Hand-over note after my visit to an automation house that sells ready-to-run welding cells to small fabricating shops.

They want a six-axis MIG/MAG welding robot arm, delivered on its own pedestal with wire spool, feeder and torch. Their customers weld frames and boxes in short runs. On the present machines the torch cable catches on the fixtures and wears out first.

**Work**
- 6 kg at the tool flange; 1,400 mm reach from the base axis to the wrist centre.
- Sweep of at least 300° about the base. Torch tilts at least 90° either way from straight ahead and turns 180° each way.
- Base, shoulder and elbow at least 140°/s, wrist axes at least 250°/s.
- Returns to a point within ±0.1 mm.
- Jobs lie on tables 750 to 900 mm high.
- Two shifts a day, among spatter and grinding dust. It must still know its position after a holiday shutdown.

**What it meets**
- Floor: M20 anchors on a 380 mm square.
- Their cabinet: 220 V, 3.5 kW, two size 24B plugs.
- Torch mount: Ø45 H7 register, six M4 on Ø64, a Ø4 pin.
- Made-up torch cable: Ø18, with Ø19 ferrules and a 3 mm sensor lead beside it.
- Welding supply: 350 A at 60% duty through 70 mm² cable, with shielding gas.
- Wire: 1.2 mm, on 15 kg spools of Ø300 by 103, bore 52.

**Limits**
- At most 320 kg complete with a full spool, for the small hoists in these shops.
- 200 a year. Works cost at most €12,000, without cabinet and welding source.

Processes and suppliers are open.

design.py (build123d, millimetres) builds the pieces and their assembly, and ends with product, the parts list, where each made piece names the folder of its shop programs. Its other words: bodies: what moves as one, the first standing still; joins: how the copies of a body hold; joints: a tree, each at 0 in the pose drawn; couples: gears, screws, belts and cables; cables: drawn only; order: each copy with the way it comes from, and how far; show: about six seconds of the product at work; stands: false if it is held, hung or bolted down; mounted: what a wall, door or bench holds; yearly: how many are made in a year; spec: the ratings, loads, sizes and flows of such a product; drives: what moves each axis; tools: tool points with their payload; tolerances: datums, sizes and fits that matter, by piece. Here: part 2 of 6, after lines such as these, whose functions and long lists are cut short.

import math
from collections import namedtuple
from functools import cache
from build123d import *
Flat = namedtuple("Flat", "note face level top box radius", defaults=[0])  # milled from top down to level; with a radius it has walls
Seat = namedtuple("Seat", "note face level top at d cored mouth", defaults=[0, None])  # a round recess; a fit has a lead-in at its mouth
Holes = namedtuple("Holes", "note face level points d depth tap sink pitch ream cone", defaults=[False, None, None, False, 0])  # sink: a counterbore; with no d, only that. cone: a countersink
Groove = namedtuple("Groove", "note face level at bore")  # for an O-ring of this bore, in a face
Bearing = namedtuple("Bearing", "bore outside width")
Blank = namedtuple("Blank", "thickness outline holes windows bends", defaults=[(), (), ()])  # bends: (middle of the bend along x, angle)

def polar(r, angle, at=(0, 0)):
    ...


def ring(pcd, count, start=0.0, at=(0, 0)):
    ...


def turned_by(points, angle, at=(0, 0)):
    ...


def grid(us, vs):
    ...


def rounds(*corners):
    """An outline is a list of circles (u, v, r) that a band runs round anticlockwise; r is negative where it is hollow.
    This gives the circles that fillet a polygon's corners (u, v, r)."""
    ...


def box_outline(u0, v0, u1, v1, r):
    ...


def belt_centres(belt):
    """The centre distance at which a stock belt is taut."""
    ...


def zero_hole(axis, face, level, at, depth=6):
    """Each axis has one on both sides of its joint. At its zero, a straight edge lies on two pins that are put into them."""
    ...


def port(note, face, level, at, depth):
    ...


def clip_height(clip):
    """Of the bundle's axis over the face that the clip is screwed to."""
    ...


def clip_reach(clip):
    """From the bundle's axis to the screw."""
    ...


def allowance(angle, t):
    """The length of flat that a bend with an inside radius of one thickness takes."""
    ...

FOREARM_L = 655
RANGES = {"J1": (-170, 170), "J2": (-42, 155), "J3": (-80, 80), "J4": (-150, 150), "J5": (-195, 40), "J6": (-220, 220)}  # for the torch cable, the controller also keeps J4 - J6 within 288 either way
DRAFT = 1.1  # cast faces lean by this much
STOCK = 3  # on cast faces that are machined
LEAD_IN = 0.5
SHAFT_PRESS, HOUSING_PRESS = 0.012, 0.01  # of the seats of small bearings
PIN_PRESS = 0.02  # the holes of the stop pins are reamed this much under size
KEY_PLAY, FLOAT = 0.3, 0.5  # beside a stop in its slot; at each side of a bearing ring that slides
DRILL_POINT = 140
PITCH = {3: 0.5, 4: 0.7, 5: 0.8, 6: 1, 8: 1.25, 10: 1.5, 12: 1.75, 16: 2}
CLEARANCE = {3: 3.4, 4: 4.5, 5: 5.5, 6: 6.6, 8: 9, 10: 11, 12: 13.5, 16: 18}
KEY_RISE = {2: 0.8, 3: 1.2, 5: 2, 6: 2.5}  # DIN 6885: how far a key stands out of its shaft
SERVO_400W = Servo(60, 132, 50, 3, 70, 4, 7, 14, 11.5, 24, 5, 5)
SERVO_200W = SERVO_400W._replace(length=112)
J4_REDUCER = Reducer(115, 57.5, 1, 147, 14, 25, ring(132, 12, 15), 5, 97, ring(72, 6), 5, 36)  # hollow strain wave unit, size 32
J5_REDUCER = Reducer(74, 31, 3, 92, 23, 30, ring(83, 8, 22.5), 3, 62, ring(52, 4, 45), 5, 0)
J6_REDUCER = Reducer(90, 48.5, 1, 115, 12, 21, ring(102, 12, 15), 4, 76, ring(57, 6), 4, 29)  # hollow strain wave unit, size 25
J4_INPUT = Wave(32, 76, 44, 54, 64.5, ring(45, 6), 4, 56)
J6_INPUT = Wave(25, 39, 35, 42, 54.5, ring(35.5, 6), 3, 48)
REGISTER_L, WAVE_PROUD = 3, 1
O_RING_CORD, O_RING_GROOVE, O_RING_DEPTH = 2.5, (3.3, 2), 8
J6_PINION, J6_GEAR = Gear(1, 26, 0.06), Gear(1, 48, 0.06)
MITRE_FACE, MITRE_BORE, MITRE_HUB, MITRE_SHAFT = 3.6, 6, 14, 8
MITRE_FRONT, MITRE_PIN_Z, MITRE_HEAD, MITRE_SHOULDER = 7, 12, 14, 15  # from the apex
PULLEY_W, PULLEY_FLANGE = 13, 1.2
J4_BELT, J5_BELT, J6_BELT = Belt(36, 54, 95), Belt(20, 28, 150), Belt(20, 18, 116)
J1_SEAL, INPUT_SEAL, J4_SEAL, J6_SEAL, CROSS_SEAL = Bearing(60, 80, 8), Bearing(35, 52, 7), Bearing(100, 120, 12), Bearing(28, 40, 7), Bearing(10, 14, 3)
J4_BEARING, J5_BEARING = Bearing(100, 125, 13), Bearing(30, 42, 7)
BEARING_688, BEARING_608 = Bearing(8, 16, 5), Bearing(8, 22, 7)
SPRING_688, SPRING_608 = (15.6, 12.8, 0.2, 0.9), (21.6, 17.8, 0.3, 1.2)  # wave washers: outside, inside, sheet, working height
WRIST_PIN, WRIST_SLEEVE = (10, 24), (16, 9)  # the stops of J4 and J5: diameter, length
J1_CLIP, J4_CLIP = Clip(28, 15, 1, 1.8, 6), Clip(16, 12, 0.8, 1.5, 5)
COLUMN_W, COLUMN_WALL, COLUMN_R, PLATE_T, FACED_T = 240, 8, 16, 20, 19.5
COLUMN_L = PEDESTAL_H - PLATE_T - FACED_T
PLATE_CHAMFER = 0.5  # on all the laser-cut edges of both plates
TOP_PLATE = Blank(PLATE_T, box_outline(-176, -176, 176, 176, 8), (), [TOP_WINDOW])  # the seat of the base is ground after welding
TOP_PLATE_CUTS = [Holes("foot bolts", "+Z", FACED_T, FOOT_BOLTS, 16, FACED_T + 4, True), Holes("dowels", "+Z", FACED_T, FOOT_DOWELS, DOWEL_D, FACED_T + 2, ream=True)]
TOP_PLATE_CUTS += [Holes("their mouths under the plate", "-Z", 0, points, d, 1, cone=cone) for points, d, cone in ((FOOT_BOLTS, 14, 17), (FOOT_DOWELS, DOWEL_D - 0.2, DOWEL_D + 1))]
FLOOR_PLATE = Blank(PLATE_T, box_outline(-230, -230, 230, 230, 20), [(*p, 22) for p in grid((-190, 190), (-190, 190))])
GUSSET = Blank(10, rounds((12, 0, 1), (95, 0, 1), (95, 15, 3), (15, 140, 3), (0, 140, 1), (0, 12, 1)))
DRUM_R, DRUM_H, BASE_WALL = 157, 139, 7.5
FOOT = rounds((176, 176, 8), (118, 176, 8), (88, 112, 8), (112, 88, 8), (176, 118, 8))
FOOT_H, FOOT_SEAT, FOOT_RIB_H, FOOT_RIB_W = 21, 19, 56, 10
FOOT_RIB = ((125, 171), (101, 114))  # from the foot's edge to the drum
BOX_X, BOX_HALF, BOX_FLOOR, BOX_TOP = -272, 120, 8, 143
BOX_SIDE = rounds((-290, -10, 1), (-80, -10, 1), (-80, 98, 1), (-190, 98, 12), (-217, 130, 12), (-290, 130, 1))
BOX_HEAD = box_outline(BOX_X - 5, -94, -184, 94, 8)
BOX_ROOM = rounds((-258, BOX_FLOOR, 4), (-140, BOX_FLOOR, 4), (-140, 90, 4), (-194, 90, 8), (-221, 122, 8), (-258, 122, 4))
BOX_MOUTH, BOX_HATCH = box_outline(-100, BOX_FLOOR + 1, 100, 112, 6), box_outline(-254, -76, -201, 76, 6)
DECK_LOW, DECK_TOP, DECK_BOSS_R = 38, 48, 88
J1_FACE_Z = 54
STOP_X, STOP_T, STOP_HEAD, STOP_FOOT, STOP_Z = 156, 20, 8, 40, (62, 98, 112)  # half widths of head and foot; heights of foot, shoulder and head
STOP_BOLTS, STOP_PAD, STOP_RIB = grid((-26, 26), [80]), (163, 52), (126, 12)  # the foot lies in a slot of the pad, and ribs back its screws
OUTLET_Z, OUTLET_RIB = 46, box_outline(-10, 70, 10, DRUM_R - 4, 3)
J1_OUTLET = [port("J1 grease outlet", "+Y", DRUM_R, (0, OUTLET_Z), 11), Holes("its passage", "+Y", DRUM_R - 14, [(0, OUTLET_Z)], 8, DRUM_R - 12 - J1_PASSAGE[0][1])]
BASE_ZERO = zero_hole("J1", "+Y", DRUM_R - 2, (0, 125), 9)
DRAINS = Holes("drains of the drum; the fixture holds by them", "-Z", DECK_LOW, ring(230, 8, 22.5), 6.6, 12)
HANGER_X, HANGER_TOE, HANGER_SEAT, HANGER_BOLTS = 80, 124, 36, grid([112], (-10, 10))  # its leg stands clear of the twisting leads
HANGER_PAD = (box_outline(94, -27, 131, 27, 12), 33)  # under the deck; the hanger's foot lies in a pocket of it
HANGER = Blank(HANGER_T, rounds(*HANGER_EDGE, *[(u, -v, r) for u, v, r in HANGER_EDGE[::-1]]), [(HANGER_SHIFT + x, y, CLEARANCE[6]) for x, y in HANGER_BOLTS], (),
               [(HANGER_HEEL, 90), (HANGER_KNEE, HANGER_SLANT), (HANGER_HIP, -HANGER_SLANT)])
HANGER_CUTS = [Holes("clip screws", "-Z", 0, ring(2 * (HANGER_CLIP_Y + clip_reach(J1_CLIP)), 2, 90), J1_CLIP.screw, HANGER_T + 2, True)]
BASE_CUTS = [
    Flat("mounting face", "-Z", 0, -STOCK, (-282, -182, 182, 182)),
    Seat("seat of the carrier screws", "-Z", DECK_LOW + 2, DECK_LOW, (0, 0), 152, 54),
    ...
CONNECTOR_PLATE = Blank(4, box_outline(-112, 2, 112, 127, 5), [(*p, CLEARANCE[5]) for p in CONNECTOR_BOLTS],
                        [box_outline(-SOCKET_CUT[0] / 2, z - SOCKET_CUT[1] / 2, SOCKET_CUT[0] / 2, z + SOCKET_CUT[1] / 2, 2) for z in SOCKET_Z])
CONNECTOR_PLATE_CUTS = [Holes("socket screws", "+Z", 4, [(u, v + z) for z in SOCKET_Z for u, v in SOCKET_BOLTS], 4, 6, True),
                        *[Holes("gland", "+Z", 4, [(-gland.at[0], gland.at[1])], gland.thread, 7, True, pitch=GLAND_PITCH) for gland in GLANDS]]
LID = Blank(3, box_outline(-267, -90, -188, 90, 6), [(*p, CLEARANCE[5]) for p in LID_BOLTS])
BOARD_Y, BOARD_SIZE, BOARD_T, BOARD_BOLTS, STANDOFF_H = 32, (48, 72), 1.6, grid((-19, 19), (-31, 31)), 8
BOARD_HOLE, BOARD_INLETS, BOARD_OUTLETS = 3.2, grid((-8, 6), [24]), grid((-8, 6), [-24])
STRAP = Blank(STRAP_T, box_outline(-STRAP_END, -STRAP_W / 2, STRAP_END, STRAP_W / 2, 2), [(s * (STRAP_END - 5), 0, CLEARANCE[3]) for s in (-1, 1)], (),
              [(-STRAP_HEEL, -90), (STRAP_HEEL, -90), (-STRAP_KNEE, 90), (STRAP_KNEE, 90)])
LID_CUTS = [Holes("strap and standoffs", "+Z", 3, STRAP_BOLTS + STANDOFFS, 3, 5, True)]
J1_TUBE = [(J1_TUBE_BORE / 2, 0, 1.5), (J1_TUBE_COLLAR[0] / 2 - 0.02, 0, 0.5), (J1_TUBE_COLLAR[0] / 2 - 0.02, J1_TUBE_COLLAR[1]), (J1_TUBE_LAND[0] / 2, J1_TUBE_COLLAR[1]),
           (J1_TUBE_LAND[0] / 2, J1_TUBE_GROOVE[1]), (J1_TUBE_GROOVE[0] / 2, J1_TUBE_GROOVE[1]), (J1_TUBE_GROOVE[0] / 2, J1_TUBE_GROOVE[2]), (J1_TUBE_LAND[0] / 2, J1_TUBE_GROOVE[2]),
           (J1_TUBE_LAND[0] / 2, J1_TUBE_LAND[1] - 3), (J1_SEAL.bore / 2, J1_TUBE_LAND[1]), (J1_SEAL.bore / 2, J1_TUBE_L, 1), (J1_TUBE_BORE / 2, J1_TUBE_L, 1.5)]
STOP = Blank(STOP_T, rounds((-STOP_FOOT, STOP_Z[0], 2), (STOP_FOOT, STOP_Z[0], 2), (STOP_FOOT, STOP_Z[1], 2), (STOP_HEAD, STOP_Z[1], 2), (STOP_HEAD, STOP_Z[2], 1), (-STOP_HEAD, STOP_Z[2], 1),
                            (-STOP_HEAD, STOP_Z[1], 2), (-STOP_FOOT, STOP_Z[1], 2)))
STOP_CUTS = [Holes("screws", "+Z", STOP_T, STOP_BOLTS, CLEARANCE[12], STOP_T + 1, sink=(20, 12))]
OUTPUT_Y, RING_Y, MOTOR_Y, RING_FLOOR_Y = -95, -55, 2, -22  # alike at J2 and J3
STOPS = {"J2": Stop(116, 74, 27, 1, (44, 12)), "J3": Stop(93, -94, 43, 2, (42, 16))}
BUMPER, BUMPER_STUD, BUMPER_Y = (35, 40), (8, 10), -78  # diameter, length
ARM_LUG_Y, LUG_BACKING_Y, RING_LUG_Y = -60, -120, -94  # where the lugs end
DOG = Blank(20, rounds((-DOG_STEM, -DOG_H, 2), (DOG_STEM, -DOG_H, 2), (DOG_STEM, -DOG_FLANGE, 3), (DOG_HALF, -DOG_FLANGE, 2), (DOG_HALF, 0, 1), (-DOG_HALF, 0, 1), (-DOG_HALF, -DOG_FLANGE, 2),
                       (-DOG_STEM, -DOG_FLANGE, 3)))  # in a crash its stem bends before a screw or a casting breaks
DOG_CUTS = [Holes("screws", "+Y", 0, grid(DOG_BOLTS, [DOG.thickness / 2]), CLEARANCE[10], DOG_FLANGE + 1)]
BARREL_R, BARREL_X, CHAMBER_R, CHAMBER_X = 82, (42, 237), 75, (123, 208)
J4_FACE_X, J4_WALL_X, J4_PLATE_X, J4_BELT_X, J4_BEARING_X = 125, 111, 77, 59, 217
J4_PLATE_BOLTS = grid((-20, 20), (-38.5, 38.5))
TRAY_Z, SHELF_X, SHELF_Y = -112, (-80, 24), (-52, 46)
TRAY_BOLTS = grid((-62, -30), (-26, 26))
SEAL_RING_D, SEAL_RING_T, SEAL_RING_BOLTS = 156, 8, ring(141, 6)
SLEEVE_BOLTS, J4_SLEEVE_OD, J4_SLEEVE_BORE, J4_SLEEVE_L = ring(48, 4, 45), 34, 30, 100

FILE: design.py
J4_SLEEVE_CUTS = [Holes("screws", "-Z", -5, SLEEVE_BOLTS, CLEARANCE[4], 6)]
J4_PULLEY_W = 12
J4_PULLEY_RECESS = J4_BELT_X + J4_PULLEY_W / 2 - J4_FACE_X + J4_INPUT.depth
J4_PULLEY_CUTS = [Holes("screws", "+Z", J4_PULLEY_W, J4_INPUT.bolts, CLEARANCE[4], J4_PULLEY_W - J4_PULLEY_RECESS + 1)]
FOREARM_X, FOREARM_BOLTS, HUB_WAY = 250, [polar(32, a) for a in (30, 150, 210, 270, 330)], ((0, 38), 20)  # the wrist cables pass the way with their plugs on
J4_SHAFT_L, J4_SHOULDER = FOREARM_X - J4_FACE_X, J4_BEARING_X - J4_FACE_X
J4_SHAFT_BORE, J4_WAIST = 46, (54, J4_SHOULDER - 5, 18)  # the waist: diameter, front wall, back wall
J4_JOURNAL, J4_FLANGE_R, J4_SCREW_SEAT = J4_BEARING.bore + 0.02, 47, 13  # the screws' heads are sunk, clear of the leads
J4_LUG_X, J4_LUG_R, J4_STOP = (CHAMBER_X[0] - 2, 146), 50, RANGES["J4"][1] + 3  # the sleeved pin lies flat against the lug at this angle
J4_LUG_FLANK = turned_by([(r, WRIST_SLEEVE[0] / 2, 2) for r in (40, 85)], J4_STOP - 90)
J4_LUG = rounds(*J4_LUG_FLANK, *[(-y, z, r) for y, z, r in J4_LUG_FLANK[::-1]])
J4_PIN_HOLE = Holes("stop pin", "-Y", -J4_FLANGE_R, [(0, J4_WAIST[2] / 2)], WRIST_PIN[0] - PIN_PRESS, WRIST_PIN[1] - WRIST_SLEEVE[1], ream=True)
J4_SHAFT = [(J4_SHAFT_BORE / 2, 0.5 - REGISTER_L, 1), (J4_INPUT.register / 2 - 0.01, 0.5 - REGISTER_L, 0.5), (J4_INPUT.register / 2 - 0.01, 0), (J4_FLANGE_R, 0, 0.5), (J4_FLANGE_R, J4_WAIST[2]),
            (J4_WAIST[0] / 2, J4_WAIST[2]), (J4_WAIST[0] / 2, J4_WAIST[1]), (53, J4_WAIST[1]), (53, J4_SHOULDER), (J4_JOURNAL / 2, J4_SHOULDER), (J4_JOURNAL / 2, J4_SHAFT_L, 1),
            (J4_SHAFT_BORE / 2, J4_SHAFT_L, 1)]
J4_SHAFT_CUTS = [
    Holes("forearm screws", "+Z", J4_SHAFT_L, FOREARM_BOLTS, 8, 18, True),
    Holes("ways for the driver, and seats of the reducer screws", "+Z", J4_SHAFT_L, J4_REDUCER.out_bolts, 0, 0, sink=(10, J4_SHAFT_L - J4_SCREW_SEAT)),
    Holes("way for the wrist cables", "+Z", J4_SHAFT_L, [HUB_WAY[0]], HUB_WAY[1], J4_SHAFT_L - J4_SHOULDER + 6),
    Holes("reducer screws", "-Z", 0, J4_REDUCER.out_bolts, CLEARANCE[5], J4_SCREW_SEAT + 1),
]
# The J5 and J6 leads cross J4 as a rolling loop: from a clip along the chamber's floor, back through one fold, and round the shaft's waist to a guide on which they are tied.
# They keep their length at every angle, while the fold moves 46 degrees each way. A partition shuts the stop off, and the J3 and J4 leads pass under the floor.
WRIST_LEAD, LEAD_PITCH = 8, 8.2
PARTITION_X, PARTITION_NOTCH, CHAMBER_FLOOR = (145, 150), (11, 60), (5, -46, 40)  # the stop's sleeve goes in through the notch: half width, reach. The floor: thickness, from y, to y
LOOP_OUTER, LOOP_INNER, LOOP_CLIP, LOOP_FOLD = (192, 70.3), (152, 31), -140, -68  # x and radius of its legs; angles from +y
J4_CLIP_SEAT = Pos(LOOP_OUTER[0], 0, 0) * Rot(LOOP_CLIP - 90, 0, 0) * Pos(0, 0, LOOP_OUTER[1] - clip_height(J4_CLIP)) * Rot(0, 0, 180)
CLIP_BRIDGE, CLIP_BRIDGE_T = box_outline(-8, -8, LOOP_OUTER[0] - PARTITION_X[0] - 1, 8, 3), 8.5  # it stands out from the partition
J4_CLIP_HOLE = Holes("clip screw", "+Z", 0, [(clip_reach(J4_CLIP), 0)], J4_CLIP.screw, CLIP_BRIDGE_T + 2, True)
CRADLE_L, CRADLE_HALF, CRADLE_SPIGOT, TIES_X, TIE_SECTION = 22, 15, 10, (196, 205), (4.8, 1.3)
TIE_PATH = [(0, 0, J4_WAIST[0] / 2), *[(side * 7, HUB_WAY[0][1] - 0.2, WRIST_LEAD / 2) for side in (1, -1)]]
SEAL_RING_SPIGOT = BARREL_X[1] - J4_BEARING_X - J4_BEARING.width - FLOAT  # the reducer's bearing alone locates the shaft
SEAL_RING = [(58, -SEAL_RING_SPIGOT, 0.3), (J4_BEARING.outside / 2 - 0.05, -SEAL_RING_SPIGOT, 0.5), (J4_BEARING.outside / 2 - 0.05, 0), (SEAL_RING_D / 2, 0, 0.5), (SEAL_RING_D / 2, SEAL_RING_T, 1),
             (J4_SEAL.outside / 2, SEAL_RING_T, 0.5), (J4_SEAL.outside / 2, SEAL_RING_T - J4_SEAL.width), (58, SEAL_RING_T - J4_SEAL.width)]
SEAL_RING_CUTS = [Holes("screws", "+Z", SEAL_RING_T, SEAL_RING_BOLTS, CLEARANCE[4], SEAL_RING_T + 1, sink=(8, 4.5))]

NECK_R, ROOT_X = 70, 280
FOREARM_BORE, FORK_ROOF = 40, 25
COVER_EDGE = [(291, 23, 12), (425, -189, -200), (600, -62, -25), (FOREARM_L, 0, 57), (635, 80, -25), (375, -270, 380), (311, 94, 16), (293, 78, 14)]
COVER_CROWN, BEAM_RIM = 9, 5  # how far the crown and the belt's room lie inside that edge
BEAM_IN, BEAM_FLOOR, BEAM_OUT = 54, 60, 74
COVER_H, COVER_WALL, COVER_LEDGE = 23, 3.5, (6, 3)  # the ledge round the crown: height, width
FOREARM_ROWS = [(270, 67.5, 67.5, 66), (400, 71, 66, 46), (640, 71, 66, 46)]  # the body under the covers: x, half width, half height, corner
FOREARM_ARCH = rounds((262, -72, 4), (300, -55, 60), (400, -24, 330), (540, -24, 300), (634, -44, 3), (634, 20, 3), (262, 90, 3))
FOREARM_BROW = rounds((258, 30, 6), (300, 30, 6), (300, 105, 6), (282, 94, 8), (260, 66, 6))
FORK_PLAN = rounds((ROOT_X + STOCK, -44, 10), (305, -44, 40), (350, -BEAM_IN, 40), (740, -BEAM_IN, 3), (740, BEAM_IN, 3), (350, BEAM_IN, 40), (305, 44, 40), (ROOT_X + STOCK, 44, 10))
FORK_SIDE = rounds((270, -100, 3), (730, -100, 3), (730, 130, 3), (480, 130, 3), (466, FORK_ROOF, 12), (270, FORK_ROOF, 3))
MOTOR_ROOM = rounds((288, 30.5, 4), (460, 30.5, 6), (468, 94, 6), (410, 104.5, 300), (306, 104.5, 8), (288, 82, 6))
# Cored pockets lighten the skirts of the beams and the brow from inside: each by its half width
FOREARM_POCKETS = {64: rounds((340, -18, 6), (530, -17, 2), (440, 10, 150), (330, 10, 6)), 60: rounds((304, -25, 6), (352, -29, 6), (380, -14, 6), (350, 9, 6), (304, 9, 6)),
                   44: rounds((268, 31.5, 4), (296, 31.5, 4), (296, 84, 4), (286, 84, 4), (268, 62, 6))}
HATCHES = {-1: box_outline(304, 38, 364, 92, 8), 1: box_outline(404, 40, 452, 90, 8)}  # under each cover, a hand reaches the plug of the other side's motor
PLATE_Y, MOTOR_PLATE_T, BELT_Y, SLOT_L = 62, 4, 80, 4
J5_MOTOR, J6_MOTOR = ((FOREARM_L - math.sqrt(belt_centres(belt) ** 2 - z ** 2), z) for belt, z in ((J5_BELT, 65), (J6_BELT, 63)))
J5_PLATE_BOLTS, J6_PLATE_BOLTS = [(43, 20), (43, -20), (-14, -41)], [(-43, 18), (-43, -18), (39, 0)]
COVER_BOLTS = [(292, 25), (292, 78), (394, 24.5), (470, 84), (600, -21), (600, 50)]
COVER_BOSSES = [(p, polar(12, angle, p)) for p, angle in zip(COVER_BOLTS, (225, 180, 270, 75, 253, 75))]  # each runs out to the wall
J5_AT, J5_FACE_Y, J5_BOSS = (FOREARM_L, 0), 35, (48, 46)
J5_PIN_AT, J5_PIN_Y, J5_PIN_BOSS = polar(50, 167.5, J5_AT), 39, 22  # the flanks of the far cheek meet its sleeve just past the range
FOREARM_ZERO = zero_hole("J5", "+X", FOREARM_L + J5_BOSS[0], (50, 0))
CAP_Y, CAP_BORE, CAP_BOLTS = -64, 66, ring(77, 4, 45)
FIXTURE_HOLES = [Holes("for the fixture; set screws shut them", face, side * BEAM_FLOOR, [(486, 25), (486, 60), (570, 0), (570, 35)], 6, 9, True) for face, side in (("+Y", 1), ("-Y", -1))]
FOREARM_CUTS = [
    Seat("rear face", "-X", FOREARM_X - 3, FOREARM_X - 8, (0, 0), 2 * NECK_R + 4, 94),
    Seat("register of the J4 shaft", "-X", FOREARM_X, FOREARM_X - 8, (0, 0), J4_JOURNAL + 0.02, FOREARM_BORE, FOREARM_X - 3),
    Holes("screws into the J4 shaft", "-X", FOREARM_X, FOREARM_BOLTS, CLEARANCE[8], ROOT_X - FOREARM_X + 1),
    Holes("way for the wrist cables", "-X", FOREARM_X, [HUB_WAY[0]], HUB_WAY[1], 48),
    Flat("seat of the forearm screws", "-Z", FORK_ROOF - 0.5, -NECK_R, (ROOT_X, -46, ROOT_X + 21, 46), 10),
    Flat("far rim", "+Y", BEAM_OUT, BEAM_OUT + STOCK, (272, -64, 720, 116)),
    *[Seat("pad of the J5 motor plate", "+Y", PLATE_Y, PLATE_Y + STOCK, p, 14) for p in turned_by(J5_PLATE_BOLTS, 0, J5_MOTOR)],
    Seat("seat of the J5 reducer", "+Y", J5_FACE_Y + J5_REDUCER.flange_from, BEAM_FLOOR, J5_AT, 95, J5_REDUCER.body - 2 * STOCK),
    Seat("bore of the J5 reducer", "+Y", J5_BOSS[1] - 1, J5_FACE_Y + J5_REDUCER.flange_from, J5_AT, J5_REDUCER.body, J5_REDUCER.body - 2 * STOCK, J5_FACE_Y + J5_REDUCER.flange_from),
    Holes("J5 reducer screws", "+Y", J5_FACE_Y + J5_REDUCER.flange_from, turned_by(J5_REDUCER.bolts, 0, J5_AT), 3, 13, True),
    Holes("J5 stop pin", "+Y", BEAM_FLOOR, [J5_PIN_AT], WRIST_PIN[0] - PIN_PRESS, BEAM_FLOOR - J5_PIN_Y + 1, sink=(12, 2.5), ream=True),
    Holes("J5 motor plate screws", "+Y", PLATE_Y, turned_by(J5_PLATE_BOLTS, 0, J5_MOTOR), 4, 11, True),
    Holes("far cover screws", "+Y", BEAM_OUT, COVER_BOLTS, 4, 11, True),
    Flat("near rim", "-Y", -BEAM_OUT, -BEAM_OUT - STOCK, (272, -64, 720, 116)),
    *[Seat("pad of the J6 motor plate", "-Y", -PLATE_Y, -PLATE_Y - STOCK, p, 14) for p in turned_by(J6_PLATE_BOLTS, 0, J6_MOTOR)],
    Seat("seat of the bearing cap", "-Y", CAP_Y, CAP_Y - STOCK, J5_AT, 95, CAP_BORE - 2 * STOCK),
    Seat("bore of the bearing cap", "-Y", 1 - BEAM_IN, CAP_Y, J5_AT, CAP_BORE, CAP_BORE - 2 * STOCK, CAP_Y),
    Holes("bearing cap screws", "-Y", CAP_Y, turned_by(CAP_BOLTS, 0, J5_AT), 4, 12, True),
    Holes("J6 motor plate screws", "-Y", -PLATE_Y, turned_by(J6_PLATE_BOLTS, 0, J6_MOTOR), 4, 11, True),
    Holes("near cover screws", "-Y", -BEAM_OUT, COVER_BOLTS, 4, 11, True),
    zero_hole("J4", "+Y", NECK_R + 0.5, (260, 0)),
]
COVER_SINK = 7


def cover_cuts(side):
    inner, outer = ("-Y", "+Y") if side > 0 else ("+Y", "-Y")
    return [Flat("rim", inner, 0, -side * 2, (272, -64, 720, 116)), Holes("screws", inner, 0, COVER_BOLTS, CLEARANCE[4], COVER_H - COVER_SINK + 0.5),
            Holes("screws", outer, side * COVER_H, COVER_BOLTS, 0, 0, sink=(8, COVER_SINK))]


def motor_plate(outline, servo, bolts):
    slots = [[(u - SLOT_L / 2, v, CLEARANCE[4] / 2), (u + SLOT_L / 2, v, CLEARANCE[4] / 2)] for u, v in bolts]
    return Blank(MOTOR_PLATE_T, outline, [(0, 0, servo.pilot + 0.3)], slots), [Holes("motor screws", "+Z", MOTOR_PLATE_T, ring(servo.pcd, 4, 45), servo.screw, MOTOR_PLATE_T + 2, True)]


J4_PLATE, J4_PLATE_CUTS = motor_plate(box_outline(-34, -45, 34, 45, 13), SERVO_400W, J4_PLATE_BOLTS)
J5_PLATE, J5_PLATE_CUTS = motor_plate(rounds((-31, -31, 4), (-24, -47, 3), (-2, -47, 3), (8, -31, 6), (51, -31, 5), (51, 31, 5), (-31, 31, 4)), SERVO_200W, J5_PLATE_BOLTS)
J6_PLATE, J6_PLATE_CUTS = motor_plate(rounds((-51, -25, 4), (-32, -30, 6), (29, -30, 5), (47, -7, 4), (47, 7, 4), (38, 10, 4), (30, 30, 5), (-32, 30, 6), (-51, 25, 4)), SERVO_200W, J6_PLATE_BOLTS)

# ---- Wrist: from the point where J4, J5 and J6 meet
WRIST_R, WRIST_RING_Z, WRIST_SHOULDER = 59, (-109, -75), (48, -66)
CHEEK_R, NEAR_CHEEK, FAR_CHEEK = 36, (-52, -21), (22, J5_FACE_Y + 2)
CHEEK_PLANS = (rounds((-37, -44, 3), (-29, NEAR_CHEEK[0] - 2.3, 3), (0, NEAR_CHEEK[0] - 3, 3), (29, NEAR_CHEEK[0] - 2.3, 3), (37, -44, 3), (37, NEAR_CHEEK[1] - 4, 3), (0, NEAR_CHEEK[1], 60), (-37, NEAR_CHEEK[1] - 4, 3)),
               rounds((-37, FAR_CHEEK[0] + 1, 3), (0, FAR_CHEEK[0], 3), (37, FAR_CHEEK[0] + 1, 3), (37, FAR_CHEEK[1] + 2, 3), (0, FAR_CHEEK[1] + 3, 3), (-37, FAR_CHEEK[1] + 2, 3)))
UPRIGHT_Y = -J6_GEAR.module * (J6_GEAR.teeth + J6_PINION.teeth) / 2
J6_RING_T = 14
J6_FACE_Z = WRIST_RING_Z[0] - J6_RING_T - J6_REDUCER.flange_to
CEILING_Z, J6_GEAR_Z, J6_GEAR_W = -76, J6_FACE_Z + J6_INPUT.depth, 8
J6_SEAL_Z = CEILING_Z + J6_SEAL.width
TRUNNION_BOLTS, TRUNNION_PILOT, KEEPERS = [polar(26, a) for a in (0, 90, 180)], 24, grid((-13.5, 13.5), [UPRIGHT_Y + 5])
CHEEK_FOOT_Z, PINION_ROOM, PINION_HUB_ROOM = -73, (29, -79.5), 24  # the room is stepped, so that 4 of wall stay at the foot of the near cheek
WRIST_PLUG, WRIST_PLUG_Y = (0, -84), WRIST_R - 1.5
WRIST_PORTS = [port("grease outlet of the J6 gears", "+X", WRIST_R, WRIST_PLUG, 17), port("grease port of the mitre gears", "+Z", CHEEK_R, (0, -31), 28)]
MITRE_OUTLET_AT = (UPRIGHT_Y, -7.5)  # it is opened while the gears are greased
MITRE_OUTLET = [Holes("grease outlet of the mitre gears", "+X", CHEEK_R, [MITRE_OUTLET_AT], 6, 10, True), Holes("its passage", "+X", CHEEK_R - 12, [MITRE_OUTLET_AT], 4.5, 19)]
WRIST_ZERO = zero_hole("J5", "+X", CHEEK_R, (29, 0))

WRIST_CUTS = [
    Seat("seat of the J6 reducer", "-Z", WRIST_RING_Z[0], WRIST_RING_Z[0] - 5, (0, 0), 2 * WRIST_R + 4, 80),
    Seat("gear room", "-Z", CEILING_Z, WRIST_RING_Z[0], (0, 0), J6_REDUCER.body - 2),
    Seat("bore of the J6 reducer", "-Z", WRIST_RING_Z[0] + 15, WRIST_RING_Z[0], (0, 0), J6_REDUCER.body, J6_REDUCER.body - 2, WRIST_RING_Z[0]),
    Seat("room for the pinion", "-Z", PINION_ROOM[1], WRIST_RING_Z[0], (0, UPRIGHT_Y), PINION_ROOM[0]),
    Seat("room for its hub", "-Z", CEILING_Z, PINION_ROOM[1], (0, UPRIGHT_Y), PINION_HUB_ROOM),
    Holes("room for the mitre gear", "-Z", CEILING_Z, [(0, UPRIGHT_Y)], 20, -CEILING_Z - 6),
    Seat("bore of the upright shaft's bearings", "-Z", SPRING_608[3] - MITRE_SHOULDER, CEILING_Z, (0, UPRIGHT_Y), BEARING_608.outside, 20, CEILING_Z),
    Seat("seat of the J6 seal", "-Z", J6_SEAL_Z, CEILING_Z, (0, 0), J6_SEAL.outside, 0, CEILING_Z),
    Seat("way for the sleeve", "-Z", WRIST_SHOULDER[1] + 2, J6_SEAL_Z, (0, 0), J6_SEAL.bore + 2),
    Holes("J6 reducer screws", "-Z", WRIST_RING_Z[0], J6_REDUCER.bolts, 4, 12, True),
    Holes("bearing keepers", "-Z", CEILING_Z, KEEPERS, 4, 8, True),
    Flat("near cheek", "-Y", NEAR_CHEEK[0], -WRIST_R, (-42, CHEEK_FOOT_Z, 42, 42)),
    Seat("bore of the trunnion", "-Y", NEAR_CHEEK[1] - 4, NEAR_CHEEK[0], (0, 0), TRUNNION_PILOT, 0, NEAR_CHEEK[0]),
    Holes("trunnion screws", "-Y", NEAR_CHEEK[0], TRUNNION_BOLTS, 4, 10, True),
    Holes("ways for the driver, and seats of the J5 screws", "-Y", NEAR_CHEEK[0], J5_REDUCER.out_bolts, 0, 0, sink=(10, FAR_CHEEK[0] - NEAR_CHEEK[0] + 5)),
    Flat("far cheek", "+Y", FAR_CHEEK[1], FAR_CHEEK[1] + STOCK, (-42, WRIST_SHOULDER[1] + 6, 42, 42)),
    Seat("register of the J5 output", "+Y", J5_FACE_Y, FAR_CHEEK[1], (0, 0), J5_REDUCER.output, 0, FAR_CHEEK[1]),
    Holes("J5 screws", "+Y", J5_FACE_Y, J5_REDUCER.out_bolts, CLEARANCE[5], 9),
    Seat("seat of the grease plug", "+Y", WRIST_PLUG_Y, WRIST_R, WRIST_PLUG, 16),
    port("grease inlet of the J6 gears", "+Y", WRIST_PLUG_Y, WRIST_PLUG, 16),
]
TRUNNION_L, TRUNNION_SHOULDER, TRUNNION_R, TRUNNION_FLANGE = 19, 11, 31.5, 4
# Shims set each mitre gear on its apex within 0.05. They are picked at assembly in steps of 0.1: 0.3 to 0.8 under the trunnion, 0.5 to 1.5 over the upright shaft's lower bearing.
TRUNNION_SHIM = Blank(0.5, [(0, 0, TRUNNION_R)], [(0, 0, TRUNNION_PILOT + 0.4), *[(*p, CLEARANCE[4]) for p in TRUNNION_BOLTS]])
UPRIGHT_SHIM = Bearing(MITRE_SHAFT, 14, 1)  # DIN 988
CROSS_SEAL_Z, CROSS_SEAL_SHOULDER = 8, 13  # the seal between the two bearings keeps the gears' grease off the belt
TRUNNION_JOURNAL, TRUNNION_BORE, TRUNNION_SLIDE = J5_BEARING.bore + SHAFT_PRESS, BEARING_688.outside - HOUSING_PRESS, BEARING_688.outside + 0.01
TRUNNION_SPRING_Z = TRUNNION_L - BEARING_688.width - SPRING_688[3]  # the outer bearing slides, and a wave washer loads it the way the mitre gear pushes
TRUNNION = [(TRUNNION_BORE / 2, -3, 0.3), (TRUNNION_PILOT / 2 - 0.01, -3, 0.5), (TRUNNION_PILOT / 2 - 0.01, TRUNNION_SHIM.thickness), (TRUNNION_R, TRUNNION_SHIM.thickness, 0.3),
            (TRUNNION_R, TRUNNION_FLANGE, 0.3), (17, TRUNNION_FLANGE), (17, TRUNNION_SHOULDER), (TRUNNION_JOURNAL / 2, TRUNNION_SHOULDER), (TRUNNION_JOURNAL / 2, TRUNNION_L, 0.5),
            (TRUNNION_SLIDE / 2, TRUNNION_L, 0.3), (TRUNNION_SLIDE / 2, TRUNNION_SPRING_Z), (CROSS_SEAL.outside / 2, TRUNNION_SPRING_Z, 0.3), (CROSS_SEAL.outside / 2, CROSS_SEAL_Z),
            (CROSS_SEAL_SHOULDER / 2, CROSS_SEAL_Z), (CROSS_SEAL_SHOULDER / 2, BEARING_688.width), (TRUNNION_BORE / 2, BEARING_688.width)]
TRUNNION_CUTS = [Holes("screws", "+Z", TRUNNION_FLANGE, TRUNNION_BOLTS, CLEARANCE[4], TRUNNION_FLANGE + 1)]
CAP_T, CAP_PLAY = 8, 0.25  # the cap finds its place on the bearing before its screws are tightened, and the ring slides in it
BEARING_CAP = [(J5_BEARING.outside / 2, -2, 0.5), (CAP_BORE / 2 - CAP_PLAY, -2, 0.5), (CAP_BORE / 2 - CAP_PLAY, 0), (44, 0, 0.3), (44, CAP_T, 0.5), (J5_BEARING.outside / 2, CAP_T, 0.3)]
BEARING_CAP_CUTS = [Holes("screws", "+Z", CAP_T, CAP_BOLTS, CLEARANCE[4], CAP_T + 1, sink=(8, 4))]
SPACER_OD, UPRIGHT_SPACER_L, PULLEY_SPACER_L = 10.5, -CEILING_Z - MITRE_SHOULDER - 2 * BEARING_608.width - UPRIGHT_SHIM.width, BELT_Y - PULLEY_W / 2 + NEAR_CHEEK[0] - TRUNNION_L
CROSS_SPACER_L = TRUNNION_L - 2 * BEARING_688.width
CROSS_SPACER = [(MITRE_SHAFT / 2 + 0.01, 0), (CROSS_SEAL.bore / 2 - 0.25, 0), (CROSS_SEAL.bore / 2, 1.5), (CROSS_SEAL.bore / 2, CROSS_SPACER_L), (MITRE_SHAFT / 2 + 0.01, CROSS_SPACER_L)]  # its tapered end leads it into the seal, which runs on it
CROSS_SHAFT_L, UPRIGHT_SHAFT_L = BELT_Y + PULLEY_W / 2 + UPRIGHT_Y - 1, -J6_GEAR_Z - 1  # from the apex
KEY_W, KEY_L, KEYWAY_DEPTH, KEY_FROM_END = 2, 10, 1.2, 6  # DIN 6885
J6_PINION_BLANK = [(MITRE_SHAFT / 2 + 0.01, 0, LEAD_IN), (J6_PINION.module * (J6_PINION.teeth / 2 + 1), 0), (J6_PINION.module * (J6_PINION.teeth / 2 + 1), J6_GEAR_W), (7.5, J6_GEAR_W),
                   (7.5, CEILING_Z - J6_GEAR_Z, 1.4), (MITRE_SHAFT / 2 + 0.01, CEILING_Z - J6_GEAR_Z, LEAD_IN)]
J6_GEAR_BORE, J6_SKIRT = J6_REDUCER.bore, (45, 3)  # its skirt centres it on the input
J6_GEAR_BLANK = [(J6_GEAR_BORE / 2, 0), (J6_INPUT.end / 2 + 0.01, 0), (J6_INPUT.end / 2 + 0.01, -J6_SKIRT[1], 0.3), (J6_SKIRT[0] / 2, -J6_SKIRT[1]), (J6_SKIRT[0] / 2, 0),
                 (J6_GEAR.module * (J6_GEAR.teeth / 2 + 1), 0), (J6_GEAR.module * (J6_GEAR.teeth / 2 + 1), J6_GEAR_W), (J6_GEAR_BORE / 2, J6_GEAR_W, LEAD_IN)]
J6_GEAR_CUTS = [Holes("screws", "+Z", J6_GEAR_W, J6_INPUT.bolts, CLEARANCE[3], J6_GEAR_W + 1)]
# the ring under the housing holds the O-ring of the reducer's body; flange sealant closes its upper face
J6_RING_BORE, J6_RING_GROOVE = J6_REDUCER.body + 0.1, J6_REDUCER.body + 2 * O_RING_GROOVE[1]
J6_O_RING = J6_RING_GROOVE - 2 * O_RING_CORD
J6_RING = [(J6_RING_GROOVE / 2, 0, 0.3), (WRIST_R, 0, 0.3), (WRIST_R, J6_RING_T, 0.3), (J6_RING_BORE / 2, J6_RING_T, 0.5), (J6_RING_BORE / 2, O_RING_GROOVE[0]), (J6_RING_GROOVE / 2, O_RING_GROOVE[0])]
J6_RING_CUTS = [Holes("screws", "+Z", J6_RING_T, J6_REDUCER.bolts, CLEARANCE[4], J6_RING_T + 1)]
J6_RING_ZERO = zero_hole("J6", "+X", WRIST_R, (0, J6_RING_T / 2))
# the tool flange centres a tool in 45 H7, clocks it by a 4 pin, and has six M4 holes with 10 of thread or more
FLANGE_R, FLANGE_T, FLANGE_BORE, FLANGE_WAY, TOOL_BOLTS = 40, 11, (45, 4), 37, ring(64, 6, 30)
TOOL_PIN_AT, TOOL_PIN = polar(32, 15), (4, 10)
# The sleeve is bonded in the tool flange and turns with it and with the torch cable; the J6 seal runs on it, and flange sealant closes the flange's upper face.
J6_SLEEVE_BORE, J6_SLEEVE_END, J6_COLLAR = 25, J6_FACE_Z - WRIST_SHOULDER[1] - 4, (41, 2.5, FLANGE_T - FLANGE_BORE[1])  # its collar: diameter, from, to
J6_SLEEVE = [(J6_SLEEVE_BORE / 2, J6_SLEEVE_END, 0.5), (J6_SEAL.bore / 2 - 0.6, J6_SLEEVE_END), (J6_SEAL.bore / 2, J6_SLEEVE_END + 2), (J6_SEAL.bore / 2, J6_COLLAR[1]),
             (J6_COLLAR[0] / 2 - 0.04, J6_COLLAR[1], 0.5), (J6_COLLAR[0] / 2 - 0.04, J6_COLLAR[2], 0.3), (J6_SLEEVE_BORE / 2, J6_COLLAR[2], 1.5)]
TOOL_FLANGE = [(FLANGE_WAY / 2, 0.5 - REGISTER_L, 0.5), (J6_INPUT.register / 2 - 0.01, 0.5 - REGISTER_L, 0.3), (J6_INPUT.register / 2 - 0.01, 0), (FLANGE_R, 0, 0.3), (FLANGE_R, FLANGE_T, 0.5),
               (FLANGE_BORE[0] / 2, FLANGE_T, 0.5), (FLANGE_BORE[0] / 2, FLANGE_T - FLANGE_BORE[1]), (J6_COLLAR[0] / 2, J6_COLLAR[2], 0.3), (J6_COLLAR[0] / 2, J6_COLLAR[1]), (FLANGE_WAY / 2, J6_COLLAR[1], 0.3)]
FLANGE_SINK = 4.5
TOOL_FLANGE_CUTS = [Holes("reducer screws", "+Z", FLANGE_T, J6_REDUCER.out_bolts, CLEARANCE[4], FLANGE_T + 1, sink=(8, FLANGE_SINK)), Holes("tool screws", "+Z", FLANGE_T, TOOL_BOLTS, 4, FLANGE_T + 1.5, True),
                    Holes("tool pin", "+Z", FLANGE_T, [TOOL_PIN_AT], TOOL_PIN[0], TOOL_PIN[1] / 2 + 1, ream=True)]
FLANGE_ZERO = zero_hole("J6", "+X", FLANGE_R, (0, FLANGE_T / 2), 4)

# ---- Torch: z down from the tool flange
SENSOR_FLANGE, SENSOR_BODY, SENSOR_L, TORCH_BORE, TORCH_SEAT = (74, 6), 54, 75, 30, 30
BOOT = [(39, 1), (40, 9), (45, 24), (46, 40), (44, 62), (39, 77)]
BOOT_WALL, BOOT_STRETCH, BOOT_BEAD = 2.5, 0.975, (1.3, 2.2, 4.2)  # its bead lies in a groove of the sensor's flange: depth, from, to
TORCH_BODY = [(42, 83), (34, 99), (29, 109)]  # holder, union nut and the neck's collar: diameter, and where it ends
NECK_THREAD, NECK_SEAT, NECK_SPIGOT, NECK_FLANGE, NECK_KEY = (28, 1.5), 95, (16, 12), (25, 2), 5  # a key clocks the neck, and the nut draws its flange onto the holder
NUT_RIBS, HOLDER_HOLES = (87, 91, 95), (-105, -75, 75, 105)
NECK_CLAMP, NECK_D, NECK_STRAIGHT, NECK_BEND_R, NECK_BEND = (28, 131), 17, 163, 60, 31
NOZZLE_FROM, NOZZLE_TO, NOZZLE_D, NOZZLE_GROOVES = 45, 112, (21, 15), (10, 24)
TIP_FROM, TIP_STUD, NOZZLE_THREAD = NOZZLE_FROM - 16, (10, 10), (16, 12)  # fine threads: diameter, length

# ---- Feeder and its tray, on the elbow
TRAY_X, TRAY_HALF, TRAY_H, TRAY_T, DECK_T, INSULATOR_T = (-270, -15), 55, 36, 3, 6, 3
TRAY_BEND = allowance(90, TRAY_T)
TRAY_KNEE = TRAY_HALF - 2 * TRAY_T + TRAY_BEND / 2
TRAY_EDGE = TRAY_KNEE + TRAY_BEND / 2 + TRAY_H - 2 * TRAY_T
TRAY = Blank(TRAY_T, box_outline(-TRAY_EDGE, -TRAY_X[1], TRAY_EDGE, -TRAY_X[0], 2), [(y, -x, CLEARANCE[8]) for x, y in TRAY_BOLTS], (), [(-TRAY_KNEE, 90), (TRAY_KNEE, 90)])
DECK_X, DECK_Y, DECK_Z, INSULATOR_FAR = (-266, -78), (-60, 79), TRAY_Z + TRAY_H + DECK_T, 44
FEEDER_Z, FEEDER_BOLTS = DECK_Z + INSULATOR_T, [(-240, 32), (-100, 32), (-232, -38)]
BUSH_D, BUSH_L, BUSH_COLLAR = 9, 8, (14, 2)  # the feeder is at welding voltage: it stands on laminate, and its screws pass through bushes
VALVE_AT, VALVE_SIZE, VALVE_BOLTS, VALVE_PORTS, NIPPLE_D, NIPPLE_L, HOSE_D = (-136, 63), (28, 20, 52), grid((-9, 9), [0]), grid((-6, 6), [10]), 5, 10, 6  # gas valve
FEEDER_DECK = Blank(DECK_T, box_outline(DECK_X[0], DECK_Y[0], DECK_X[1], DECK_Y[1], 4))
FEEDER_DECK_CUTS = [Holes("feeder screws", "+Z", DECK_T, FEEDER_BOLTS, 6, DECK_T + 2, True), Holes("valve screws", "+Z", DECK_T, turned_by(VALVE_BOLTS, 0, VALVE_AT), CLEARANCE[4], DECK_T + 1)]
INSULATOR_CUTS = [Holes("bushes", "+Z", INSULATOR_T, FEEDER_BOLTS, BUSH_D, INSULATOR_T + 1)]
FEEDER_PLATE = rounds((-252, FEEDER_Z + 2, 1), (-78, FEEDER_Z + 2, 1), (-76, 12, 4), (-98, 84, 4), (-114, 73, 4), (-190, 72, 3), (-222, 54, 2), (-236, 54, 3), (-238, 21, 2))
FEED_ROLL, FEED_ROLL_D, PRESSURE_ROLL_D, WIRE_D = (-156, -24), 46.8, 30, 1.2
PRESSURE_ROLL_Z = (PRESSURE_ROLL_D + WIRE_D) / 2
FEED_MOTOR, FEED_MOTOR_ANGLE, FEED_MOTOR_D, FEED_MOTOR_L = (-110, -56, -10), 60, 66, 86
FEED_MOTOR_EARS = ring(FEED_MOTOR_D + 10, 2, -25)
FEEDER_WALL_Y, FEEDER_FOOT_T, GEARBOX_D, GEARBOX_Y = (-22, -12), 6, 66, -70
FEEDER_STUDS, INLET_SCREWS, GEARBOX_SCREWS = grid((-185, -127), [63]), [(-240, -10), (-216, 11)], [polar(GEARBOX_D / 2 + 1.5, angle, FEED_ROLL) for angle in (80, 215, 310)]
INLET_X, OUTLET_X, OUTLET_LUG, KNOB_AT, KNOB_ANGLE = -252, (-76, -8), (-48, 22), (-214, 60), 62
OUTLET_HALF, GAS_NIPPLES = 13, (0, 14)  # into the torch cable, and out of the welding cable
LINER_SEAL = (6, 14)  # it shuts the wire's bore behind the gas nipple
FEEDER_PLUG = ((-80, -46, -46), (-28, -46, -58))
FITTING = [(6, -12, 0.7), (6, 0), (9, 0, 0.5), (9, 48, 1), (7.5, 48), (7.5, 62), (6.5, 62), (6.5, 92, 0.5), (2, 92), (2, -12)]  # M12 stud, quick coupling, ferrule
CONDUIT_D, TORCH_CABLE_D = 11, 18
# The torch cable is bought made up, with a slim power pin at each end: either pin passes the J6 and J4 sleeves with the sensor's lead beside it. A screw on its flat holds it in its socket.
POWER_PIN, FERRULE, PIN_FLAT = (12, 34), (19, 22), (25, 8, 5.2)  # diameter, length; the flat: from the ferrule, length, from the axis
OUTLET_SCREWS, OUTLET_FOOT = (-52, OUTLET_X[1] - PIN_FLAT[0]), -12  # of the current clamp, and of the pin


# ======== Shapes that many pieces use


def way(face):
    return Vector(*[float(face[0] + "1") * (face[1] == a) for a in "XYZ"])


def spot(face, level, at=(0, 0)):
    u, v = at[:2]
    return Vector({"X": (level, u, v), "Y": (u, level, v), "Z": (u, v, level)}[face[-1]])


def facing(face, level, at=(0, 0), spin=0):
    """The place of a piece whose z looks the way of that face."""
    return Plane(spot(face, level, at), (0, 1, 0) if face[1] == "X" else (1, 0, 0), way(face)).location * Rot(0, 0, spin)


def band(circles):
    """The band runs straight from each circle to the next. This gives its arc round each: start, middle, end, and the angle that it turns."""
    runs = [math.degrees(math.atan2(b[1] - a[1], b[0] - a[0]) + math.asin((a[2] - b[2]) / math.dist(a[:2], b[:2]))) for a, b in zip(circles, circles[1:] + circles[:1])]
    turns = [(runs[k] - runs[k - 1]) % 360 if circle[2] > 0 else -((runs[k - 1] - runs[k]) % 360) for k, circle in enumerate(circles)]
    return [(*[polar(circle[2], runs[k - 1] + turns[k] * t - 90, circle) for t in (0, 0.5, 1)], turns[k]) for k, circle in enumerate(circles)]


def contour(circles, inset=0.0, axis="Z", level=0.0):
    circles = [(u, v, r - inset) for u, v, r in circles]
    if len(circles) == 1:
        return Wire.make_circle(circles[0][2], Plane(facing("-Y" if axis == "Y" else "+" + axis, level, circles[0])))
    arcs = [[spot(axis, level, p) for p in arc[:3]] for arc in band(circles)]
    return Wire([edge for arc, after in zip(arcs, arcs[1:] + arcs[:1]) for edge in (Edge.make_three_point_arc(*arc), Edge.make_line(arc[2], after[0]))])


def prism(axis, circles, lo, hi, inset=0.0):
    return Solid.extrude(Face(contour(circles, inset, axis, lo)), spot(axis, hi - lo))


def rod(axis, at, d, lo, hi):
    return prism(axis, [(*at, d / 2)], lo, hi)


def block(x0, y0, z0, x1, y1, z1):
    return Solid.make_box(x1 - x0, y1 - y0, z1 - z0, Plane((x0, y0, z0)))


def layered(axis, *layers):
    """A body through layers (level, outline, inset), straight from each to the next."""
    return Solid.make_loft([contour(circles, inset, axis, level) for level, circles, inset in layers], ruled=True)


def drafted(axis, circles, lo, hi, parting=0.0, inset=0.0, edge=(0, 0), draft=DRAFT):
    """A cast body that is widest at the parting, or at the end that lies nearest to it; edge rounds its two ends."""
    widest = min(max(parting, lo), hi)
    body = layered(axis, *[(level, circles, inset + abs(level - widest) * math.tan(math.radians(draft))) for level in sorted({lo, widest, hi})])
    for radius, end in zip(edge, (0, -1)):
        if radius:
            body = body.fillet(radius, body.faces().sort_by(Axis((0, 0, 0), spot(axis, 1)))[end].edges())
    return body


def within(circles, wall, least=4):
    """The outline that lies one wall inside another, with corners no sharper than least."""
    inner = []
    for (u, v, r), (_, middle, _, turn) in zip(circles, band(circles)):
        back = max(least - r + wall, 0) / math.cos(math.radians(turn / 2)) / r if r > 0 else 0
        inner.append((u + (u - middle[0]) * back, v + (v - middle[1]) * back, max(r - wall, least) if r > 0 else r - wall))
    return inner


def cored(axis, circles, lo, hi, edge=(3, 3)):
    """A room that a core forms: it needs no draft, and its corners are round."""
    return drafted(axis, circles, lo, hi, lo, edge=edge, draft=0)


def edges_at(builder, axis, level):
    """The edges of a piece being built that lie in one level."""
    return [edge for edge in builder.edges() if all(abs(edge.position_at(t).dot(spot(axis, 1)) - level) < 0.01 for t in (0, 0.5, 1))]


def broken(profile):
    """A turned piece's section (r, z), with a chamfer at each corner that has a third number."""
    points = []
    for before, corner, after in zip(profile[-1:] + profile[:-1], profile, profile[1:] + profile[:1]):
        for other in (before, after) if len(corner) > 2 else ():
            share = corner[2] / math.dist(corner[:2], other[:2])
            points.append((corner[0] + (other[0] - corner[0]) * share, corner[1] + (other[1] - corner[1]) * share))
        points += [corner] * (len(corner) == 2)
    return points


def section(profile):
    return Face(Wire.make_polygon([(r, 0, z) for r, z in broken(profile)]))


def spun(profile):
    return Solid.revolve(section(profile), 360, Axis.Z)


def tube(bore, outside, lo, hi, edge=0.0):
    corners = [(bore / 2, lo), (outside / 2, lo), (outside / 2, hi), (bore / 2, hi)]
    return [(*p, edge) if edge and p[0] else p for p in corners]


def drilled_depth(holes):
    return holes.depth + 3 * (holes.pitch or PITCH[holes.d]) if holes.tap else holes.depth


def drill_size(holes):
    return round(holes.d - (holes.pitch or PITCH[holes.d]) + 0.01, 1) if holes.tap else holes.d


def cutters(cuts):
    """What the machines take away for a list of flats, seats, grooves and holes."""
    tools = []
    for cut in cuts:
        axis, sign = cut.face[1], float(cut.face[0] + "1")
        if isinstance(cut, Holes) and not cut.d:
            tools += [spun(tube(0, cut.sink[0], -cut.sink[1], 1)).moved(facing(cut.face, cut.level, p)) for p in cut.points]
        elif isinstance(cut, Holes):
            core, deep = drill_size(cut) / 2, drilled_depth(cut)
            steps = [cut.sink] * bool(cut.sink) + [(cut.d, cut.depth)] + [(2 * core, deep)] * cut.tap
            wall = [p for (d, to), start in zip(steps, [-1, *[to for _, to in steps]]) for p in ((d / 2, -start), (d / 2, -to))]
            if cut.cone:
                wall[:1] = [(cut.cone / 2 + 1, 1), (core, core - cut.cone / 2)]
            tool = spun([(0, 1), *wall, (0, -deep - core / math.tan(math.radians(DRILL_POINT / 2)))])
            tools += [tool.moved(facing(cut.face, cut.level, p)) for p in cut.points]
        elif isinstance(cut, Groove):
            middle, (wide, deep) = cut.bore + O_RING_CORD, O_RING_GROOVE
            tools.append(spun(tube(middle - wide, middle + wide, -deep, 0.5)).moved(facing(cut.face, cut.level, cut.at)))
        elif isinstance(cut, Seat):
            r, high = cut.d / 2, abs(cut.top - cut.level) + 0.5
            wall = [(r, 0), (r, high)]
            if cut.mouth is not None:
                mouth = abs(cut.mouth - cut.level)
                wall = [(r, 0), (r, mouth - LEAD_IN), (r + LEAD_IN + 0.2, mouth + 0.2), (r + LEAD_IN + 0.2, high)]
            tools.append(spun([(0, 0), *wall, (0, high)]).moved(facing(cut.face, cut.level, cut.at)))
        else:
            tools.append(prism(axis, box_outline(*cut.box, cut.radius or 0.5), cut.level, cut.top + sign * 0.5))
    return tools


def machine(cuts):
    """Takes the cuts out of the piece that is being built: faces and seats in their order, then all the holes."""
    for cut in cuts:
        if not isinstance(cut, Holes):
            add(cutters([cut]), mode=Mode.SUBTRACT)
    if holes := cutters([cut for cut in cuts if isinstance(cut, Holes)]):
        add(holes, mode=Mode.SUBTRACT)


def blank_face(blank):
    return Face(contour(blank.outline), [*(contour([(u, v, d / 2)]) for u, v, d in blank.holes), *map(contour, blank.windows)])


def folded(blank, base=0.0):
    """The blank bent along y, to an inside radius of one thickness; the face at x = base stays flat."""
    flat, t, far, parts = blank_face(blank), blank.thickness, 2000, []
    strip = lambda a, b: (flat & block(min(a, b), -far, -1, max(a, b), far, 1)).faces()
    sides = {side: sorted((b for b in blank.bends if (b[0] - base) * side > 0), key=lambda b: b[0] * side) for side in (-1, 1)}
    starts = {side: [u - side * allowance(angle, t) / 2 for u, angle in bends] + [side * far] for side, bends in sides.items()}
    parts += [Solid.extrude(face, (0, 0, t)) for face in strip(starts[-1][0], starts[1][0])]
    for side, bends in sides.items():
        place = Location()
        for (_, angle), start, stop in zip(bends, starts[side], starts[side][1:]):
            end, height = start + side * allowance(angle, t), 2 * t if angle > 0 else -t
            for zone in strip(start, end):
                span = zone.bounding_box()
                edge = Face(Wire.make_polygon([(start, y, z) for y, z in ((span.min.Y, 0), (span.max.Y, 0), (span.max.Y, t), (span.min.Y, t))]))
                parts.append(Solid.revolve(edge, abs(angle), Axis((start, 0, height), (0, -side * angle, 0))).moved(place))
            place = place * Pos(start, 0, height) * Rot(0, -side * angle, 0) * Pos(-end, 0, -height)
            parts += [Solid.extrude(face, (0, 0, t)).moved(place) for face in strip(end, stop)]
    return parts


def sheet_piece(blank, cuts=(), base=0.0):
    with BuildPart() as piece:
        if blank.bends:
            add(folded(blank, base))
        else:
            extrude(blank_face(blank), amount=blank.thickness, dir=(0, 0, 1))
        machine(cuts)
    return piece.part


def turned_piece(profile, cuts=()):
    with BuildPart() as piece:
        revolve(section(profile), Axis.Z)
        machine(cuts)
    return piece.part


def casting(form, hollow, cuts):
    with BuildPart() as piece:
        add(form)
        add(hollow, mode=Mode.SUBTRACT)
        machine(cuts)
    return piece.part


def half_tooth(gear, r, teeth=None):
    """Half the angle that a 20 degree involute tooth fills at radius r."""
    teeth = teeth or gear.teeth
    pitch_r, pressure = gear.module * teeth / 2, math.radians(20)
    at_r = math.acos(min(pitch_r * math.cos(pressure) / r, 1))
    return (math.pi * gear.module / 2 - gear.backlash) / (2 * pitch_r) + math.tan(pressure) - pressure - math.tan(at_r) + at_r


def tip_d(gear):
    return gear.module * (gear.teeth + 2)


def gear_face(gear, z=0.0):
    pitch_r, edges = gear.module * gear.teeth / 2, []
    radii = [pitch_r + gear.module * h for h in (-1.25, 0, 1)]
    flank = lambda k, side: [Vector(*polar(r, 360 * k / gear.teeth + side * math.degrees(half_tooth(gear, r))), z) for r in radii]
    for k in range(gear.teeth):
        up, down = flank(k, -1), flank(k, 1)[::-1]
        edges += [Edge.make_three_point_arc(*up), Edge.make_line(up[2], down[0]), Edge.make_three_point_arc(*down), Edge.make_line(down[2], flank(k + 1, -1)[0])]
    return Face(Wire(edges))


def key_block(shaft, key, lo, hi, play=0.0):
    """A parallel key on +x of a shaft or, with play, its way in the hub."""
    return block(0, -key / 2 - play / 20, lo, shaft / 2 + KEY_RISE[key] + play, key / 2 + play / 20, hi)


def hexagon(across, lo, hi):
    return Solid.extrude(Face(Wire.make_polygon([(*p, lo) for p in ring(across / math.cos(math.pi / 6), 6)])), (0, 0, hi - lo))


# ======== Pedestal


def make_column():
    with BuildPart() as column:
        with BuildSketch():
            RectangleRounded(COLUMN_W, COLUMN_W, COLUMN_R)
            RectangleRounded(COLUMN_W - 2 * COLUMN_WALL, COLUMN_W - 2 * COLUMN_WALL, COLUMN_R - COLUMN_WALL, mode=Mode.SUBTRACT)
        extrude(amount=COLUMN_L)
    return column.part


def pedestal_plate(blank, thickness, cuts=()):
    with BuildPart() as plate:
        extrude(blank_face(blank), amount=thickness, dir=(0, 0, 1))
        chamfer(plate.edges().filter_by(Plane.XY), PLATE_CHAMFER)
        machine(cuts)
    return plate.part


def make_top_plate():
    return pedestal_plate(TOP_PLATE, FACED_T, TOP_PLATE_CUTS)


def make_floor_plate():
    return pedestal_plate(FLOOR_PLATE, PLATE_T)


def make_gusset():
    return sheet_piece(GUSSET)


# ======== Base


@cache
def base_form():
    low = -STOCK
    (x0, y0), (x1, y1) = FOOT_RIB
    with BuildPart() as base:
        add(drafted("Z", [(0, 0, DRUM_R)], low, DRUM_H, low, edge=(0, 2)))
        add(drafted("Z", box_outline(BOX_X - 5.5, -BOX_HALF, -90, BOX_HALF, 8), low, BOX_TOP, low) & prism("Y", BOX_SIDE, -200, 200))  # connector box
        add(drafted("Z", BOX_HEAD, 60, BOX_TOP + STOCK))
        add(drafted("Z", box_outline(135, -STOP_PAD[1], *STOP_PAD, 5), low, STOP_Z[1], low))  # pad of the stop
        foot = drafted("Z", FOOT, low, FOOT_H, low, edge=(0, 2))
        rib = layered("Z", (FOOT_H - 3, [(x0, y0 - 2, FOOT_RIB_W / 2 - 0.5), (x1, y1 - 2, FOOT_RIB_W / 2)], 0), (FOOT_RIB_H, [(x1 + 0.8, y1, 3.5), (x1 - 0.9, y1 - 4, 3.5)], 0))
        with PolarLocations(0, 4):
            add([foot, rib, rib.mirror(Plane((0, 0, 0), z_dir=(1, -1, 0)))])
        with BuildPart(mode=Mode.SUBTRACT) as room:  # room of the reducer, open at the top
            add(drafted("Z", [(0, 0, DRUM_R - BASE_WALL - 2)], DECK_TOP, DRUM_H + 1, DRUM_H + 1))
            add(drafted("Z", [(0, 0, DECK_BOSS_R)], DECK_TOP - 1, J1_FACE_Z + 3 + STOCK, draft=3), mode=Mode.SUBTRACT)
            fillet(edges_at(room, "Z", DECK_TOP), 6)
        add([drafted("Z", box_outline(STOP_RIB[0], y - STOP_RIB[1], DRUM_R - 7, y + STOP_RIB[1], 6), DECK_TOP - 1, z + STOP_RIB[1] + 2) for y, z in STOP_BOLTS])
        add(drafted("Z", OUTLET_RIB, DECK_TOP - 1, J1_FACE_Z + 2))  # the grease outlet runs in this rib
    return base.part


@cache
def base_hollow():
    inner = BOX_HALF - BASE_WALL - 2
    with BuildPart() as hollow:
        add(cored("Y", BOX_ROOM, -inner, inner))
        add(prism("Z", BOX_HATCH, 100, BOX_TOP + 6) & prism("Y", BOX_ROOM[:3] + [(-205, 150, 4), (-254, 150, 4)], -inner, inner))
        add(rod("Z", (0, 0), 2 * DRUM_R - 1, DECK_LOW - 1, 200), mode=Mode.SUBTRACT)
        add(drafted("Z", [(0, 0, DRUM_R - BASE_WALL - 1)], -STOCK - 1, DECK_LOW, -STOCK - 1, edge=(0, 6)))  # the harness runs under the deck
        add(drafted("Z", *HANGER_PAD, DECK_LOW + 1, DECK_LOW + 1, draft=3), mode=Mode.SUBTRACT)
        fillet([edge for edge in edges_at(hollow, "Z", DECK_LOW) if edge.bounding_box().min.X > HANGER_X], 3)
        add(prism("X", box_outline(-70, BOX_FLOOR + 0.5, 70, DECK_LOW - 3, 6), -180, -100))
        add(prism("X", BOX_MOUTH, BOX_X - 7, -250))
        add(spun([(0, DECK_LOW - 1), (42, DECK_LOW - 1), (27, DECK_TOP), (27, J1_FACE_Z + 8), (0, J1_FACE_Z + 8)]))  # a bell mouth leads the cables into the tube
    return hollow.part


def make_base():
    return casting(base_form(), base_hollow(), [DRAINS, *BASE_CUTS, *J1_OUTLET, BASE_ZERO])


def make_connector_plate():
    return sheet_piece(CONNECTOR_PLATE, CONNECTOR_PLATE_CUTS)

def make_battery_lid():
    return sheet_piece(LID, LID_CUTS)


def make_battery_strap():
    return sheet_piece(STRAP)


def make_battery_board():
    with BuildPart() as board:
        with BuildSketch():
            Rectangle(*BOARD_SIZE)
            with Locations(*BOARD_BOLTS):
                Circle(BOARD_HOLE / 2, mode=Mode.SUBTRACT)
        extrude(amount=BOARD_T)
    return board.part


def make_j1_cable_tube():
    return turned_piece(J1_TUBE)


def make_harness_hanger():
    return sheet_piece(HANGER, HANGER_CUTS)


def make_j1_stop():
    return sheet_piece(STOP, STOP_CUTS)


def make_j1_dog():
    return sheet_piece(DOG, DOG_CUTS)


# ======== Turret


def ring_lugs(axis, at, r):
    """The two lugs that end the travel of J2 or J3, each as its root on the ring and its tip beside the reducer."""
    stop, (low, high), bodies = STOPS[axis], RANGES[axis], []
    inner, outer = stop.radius - BUMPER[0] / 2, stop.radius + BUMPER[0] / 2 + 1
    for side, travel in ((1, -low), (-1, high)):
        face = stop.angle + side * (stop.half + travel + stop.overrun)
        tip = [(inner, 0), (outer, 0), (outer, stop.lug[1]), (inner, stop.lug[0])]
        root = [(r - 22, -1), (outer + 1, -1), (outer + 1, stop.lug[1] + 0.5), (inner, stop.lug[0] + 1.5), (r - 22, stop.lug[0] + 1.5)]
        tip, root = (turned_by(rounds(*[(u, side * v, 3) for u, v in corners[::side]]), face, at) for corners in (tip, root))
        bodies += [drafted("Y", root, RING_Y + 1, MOTOR_Y + 1, inset=-1), drafted("Y", tip, RING_LUG_Y, RING_Y + 2, inset=-0.5, edge=(2, 0))]
    return bodies


def joint_ring(axis, at, r):
    """The ring that holds the J2 or J3 reducer, with its lugs."""
    return [drafted("Y", [(*at, r)], RING_Y - STOCK, MOTOR_Y + STOCK), *ring_lugs(axis, at, r)]
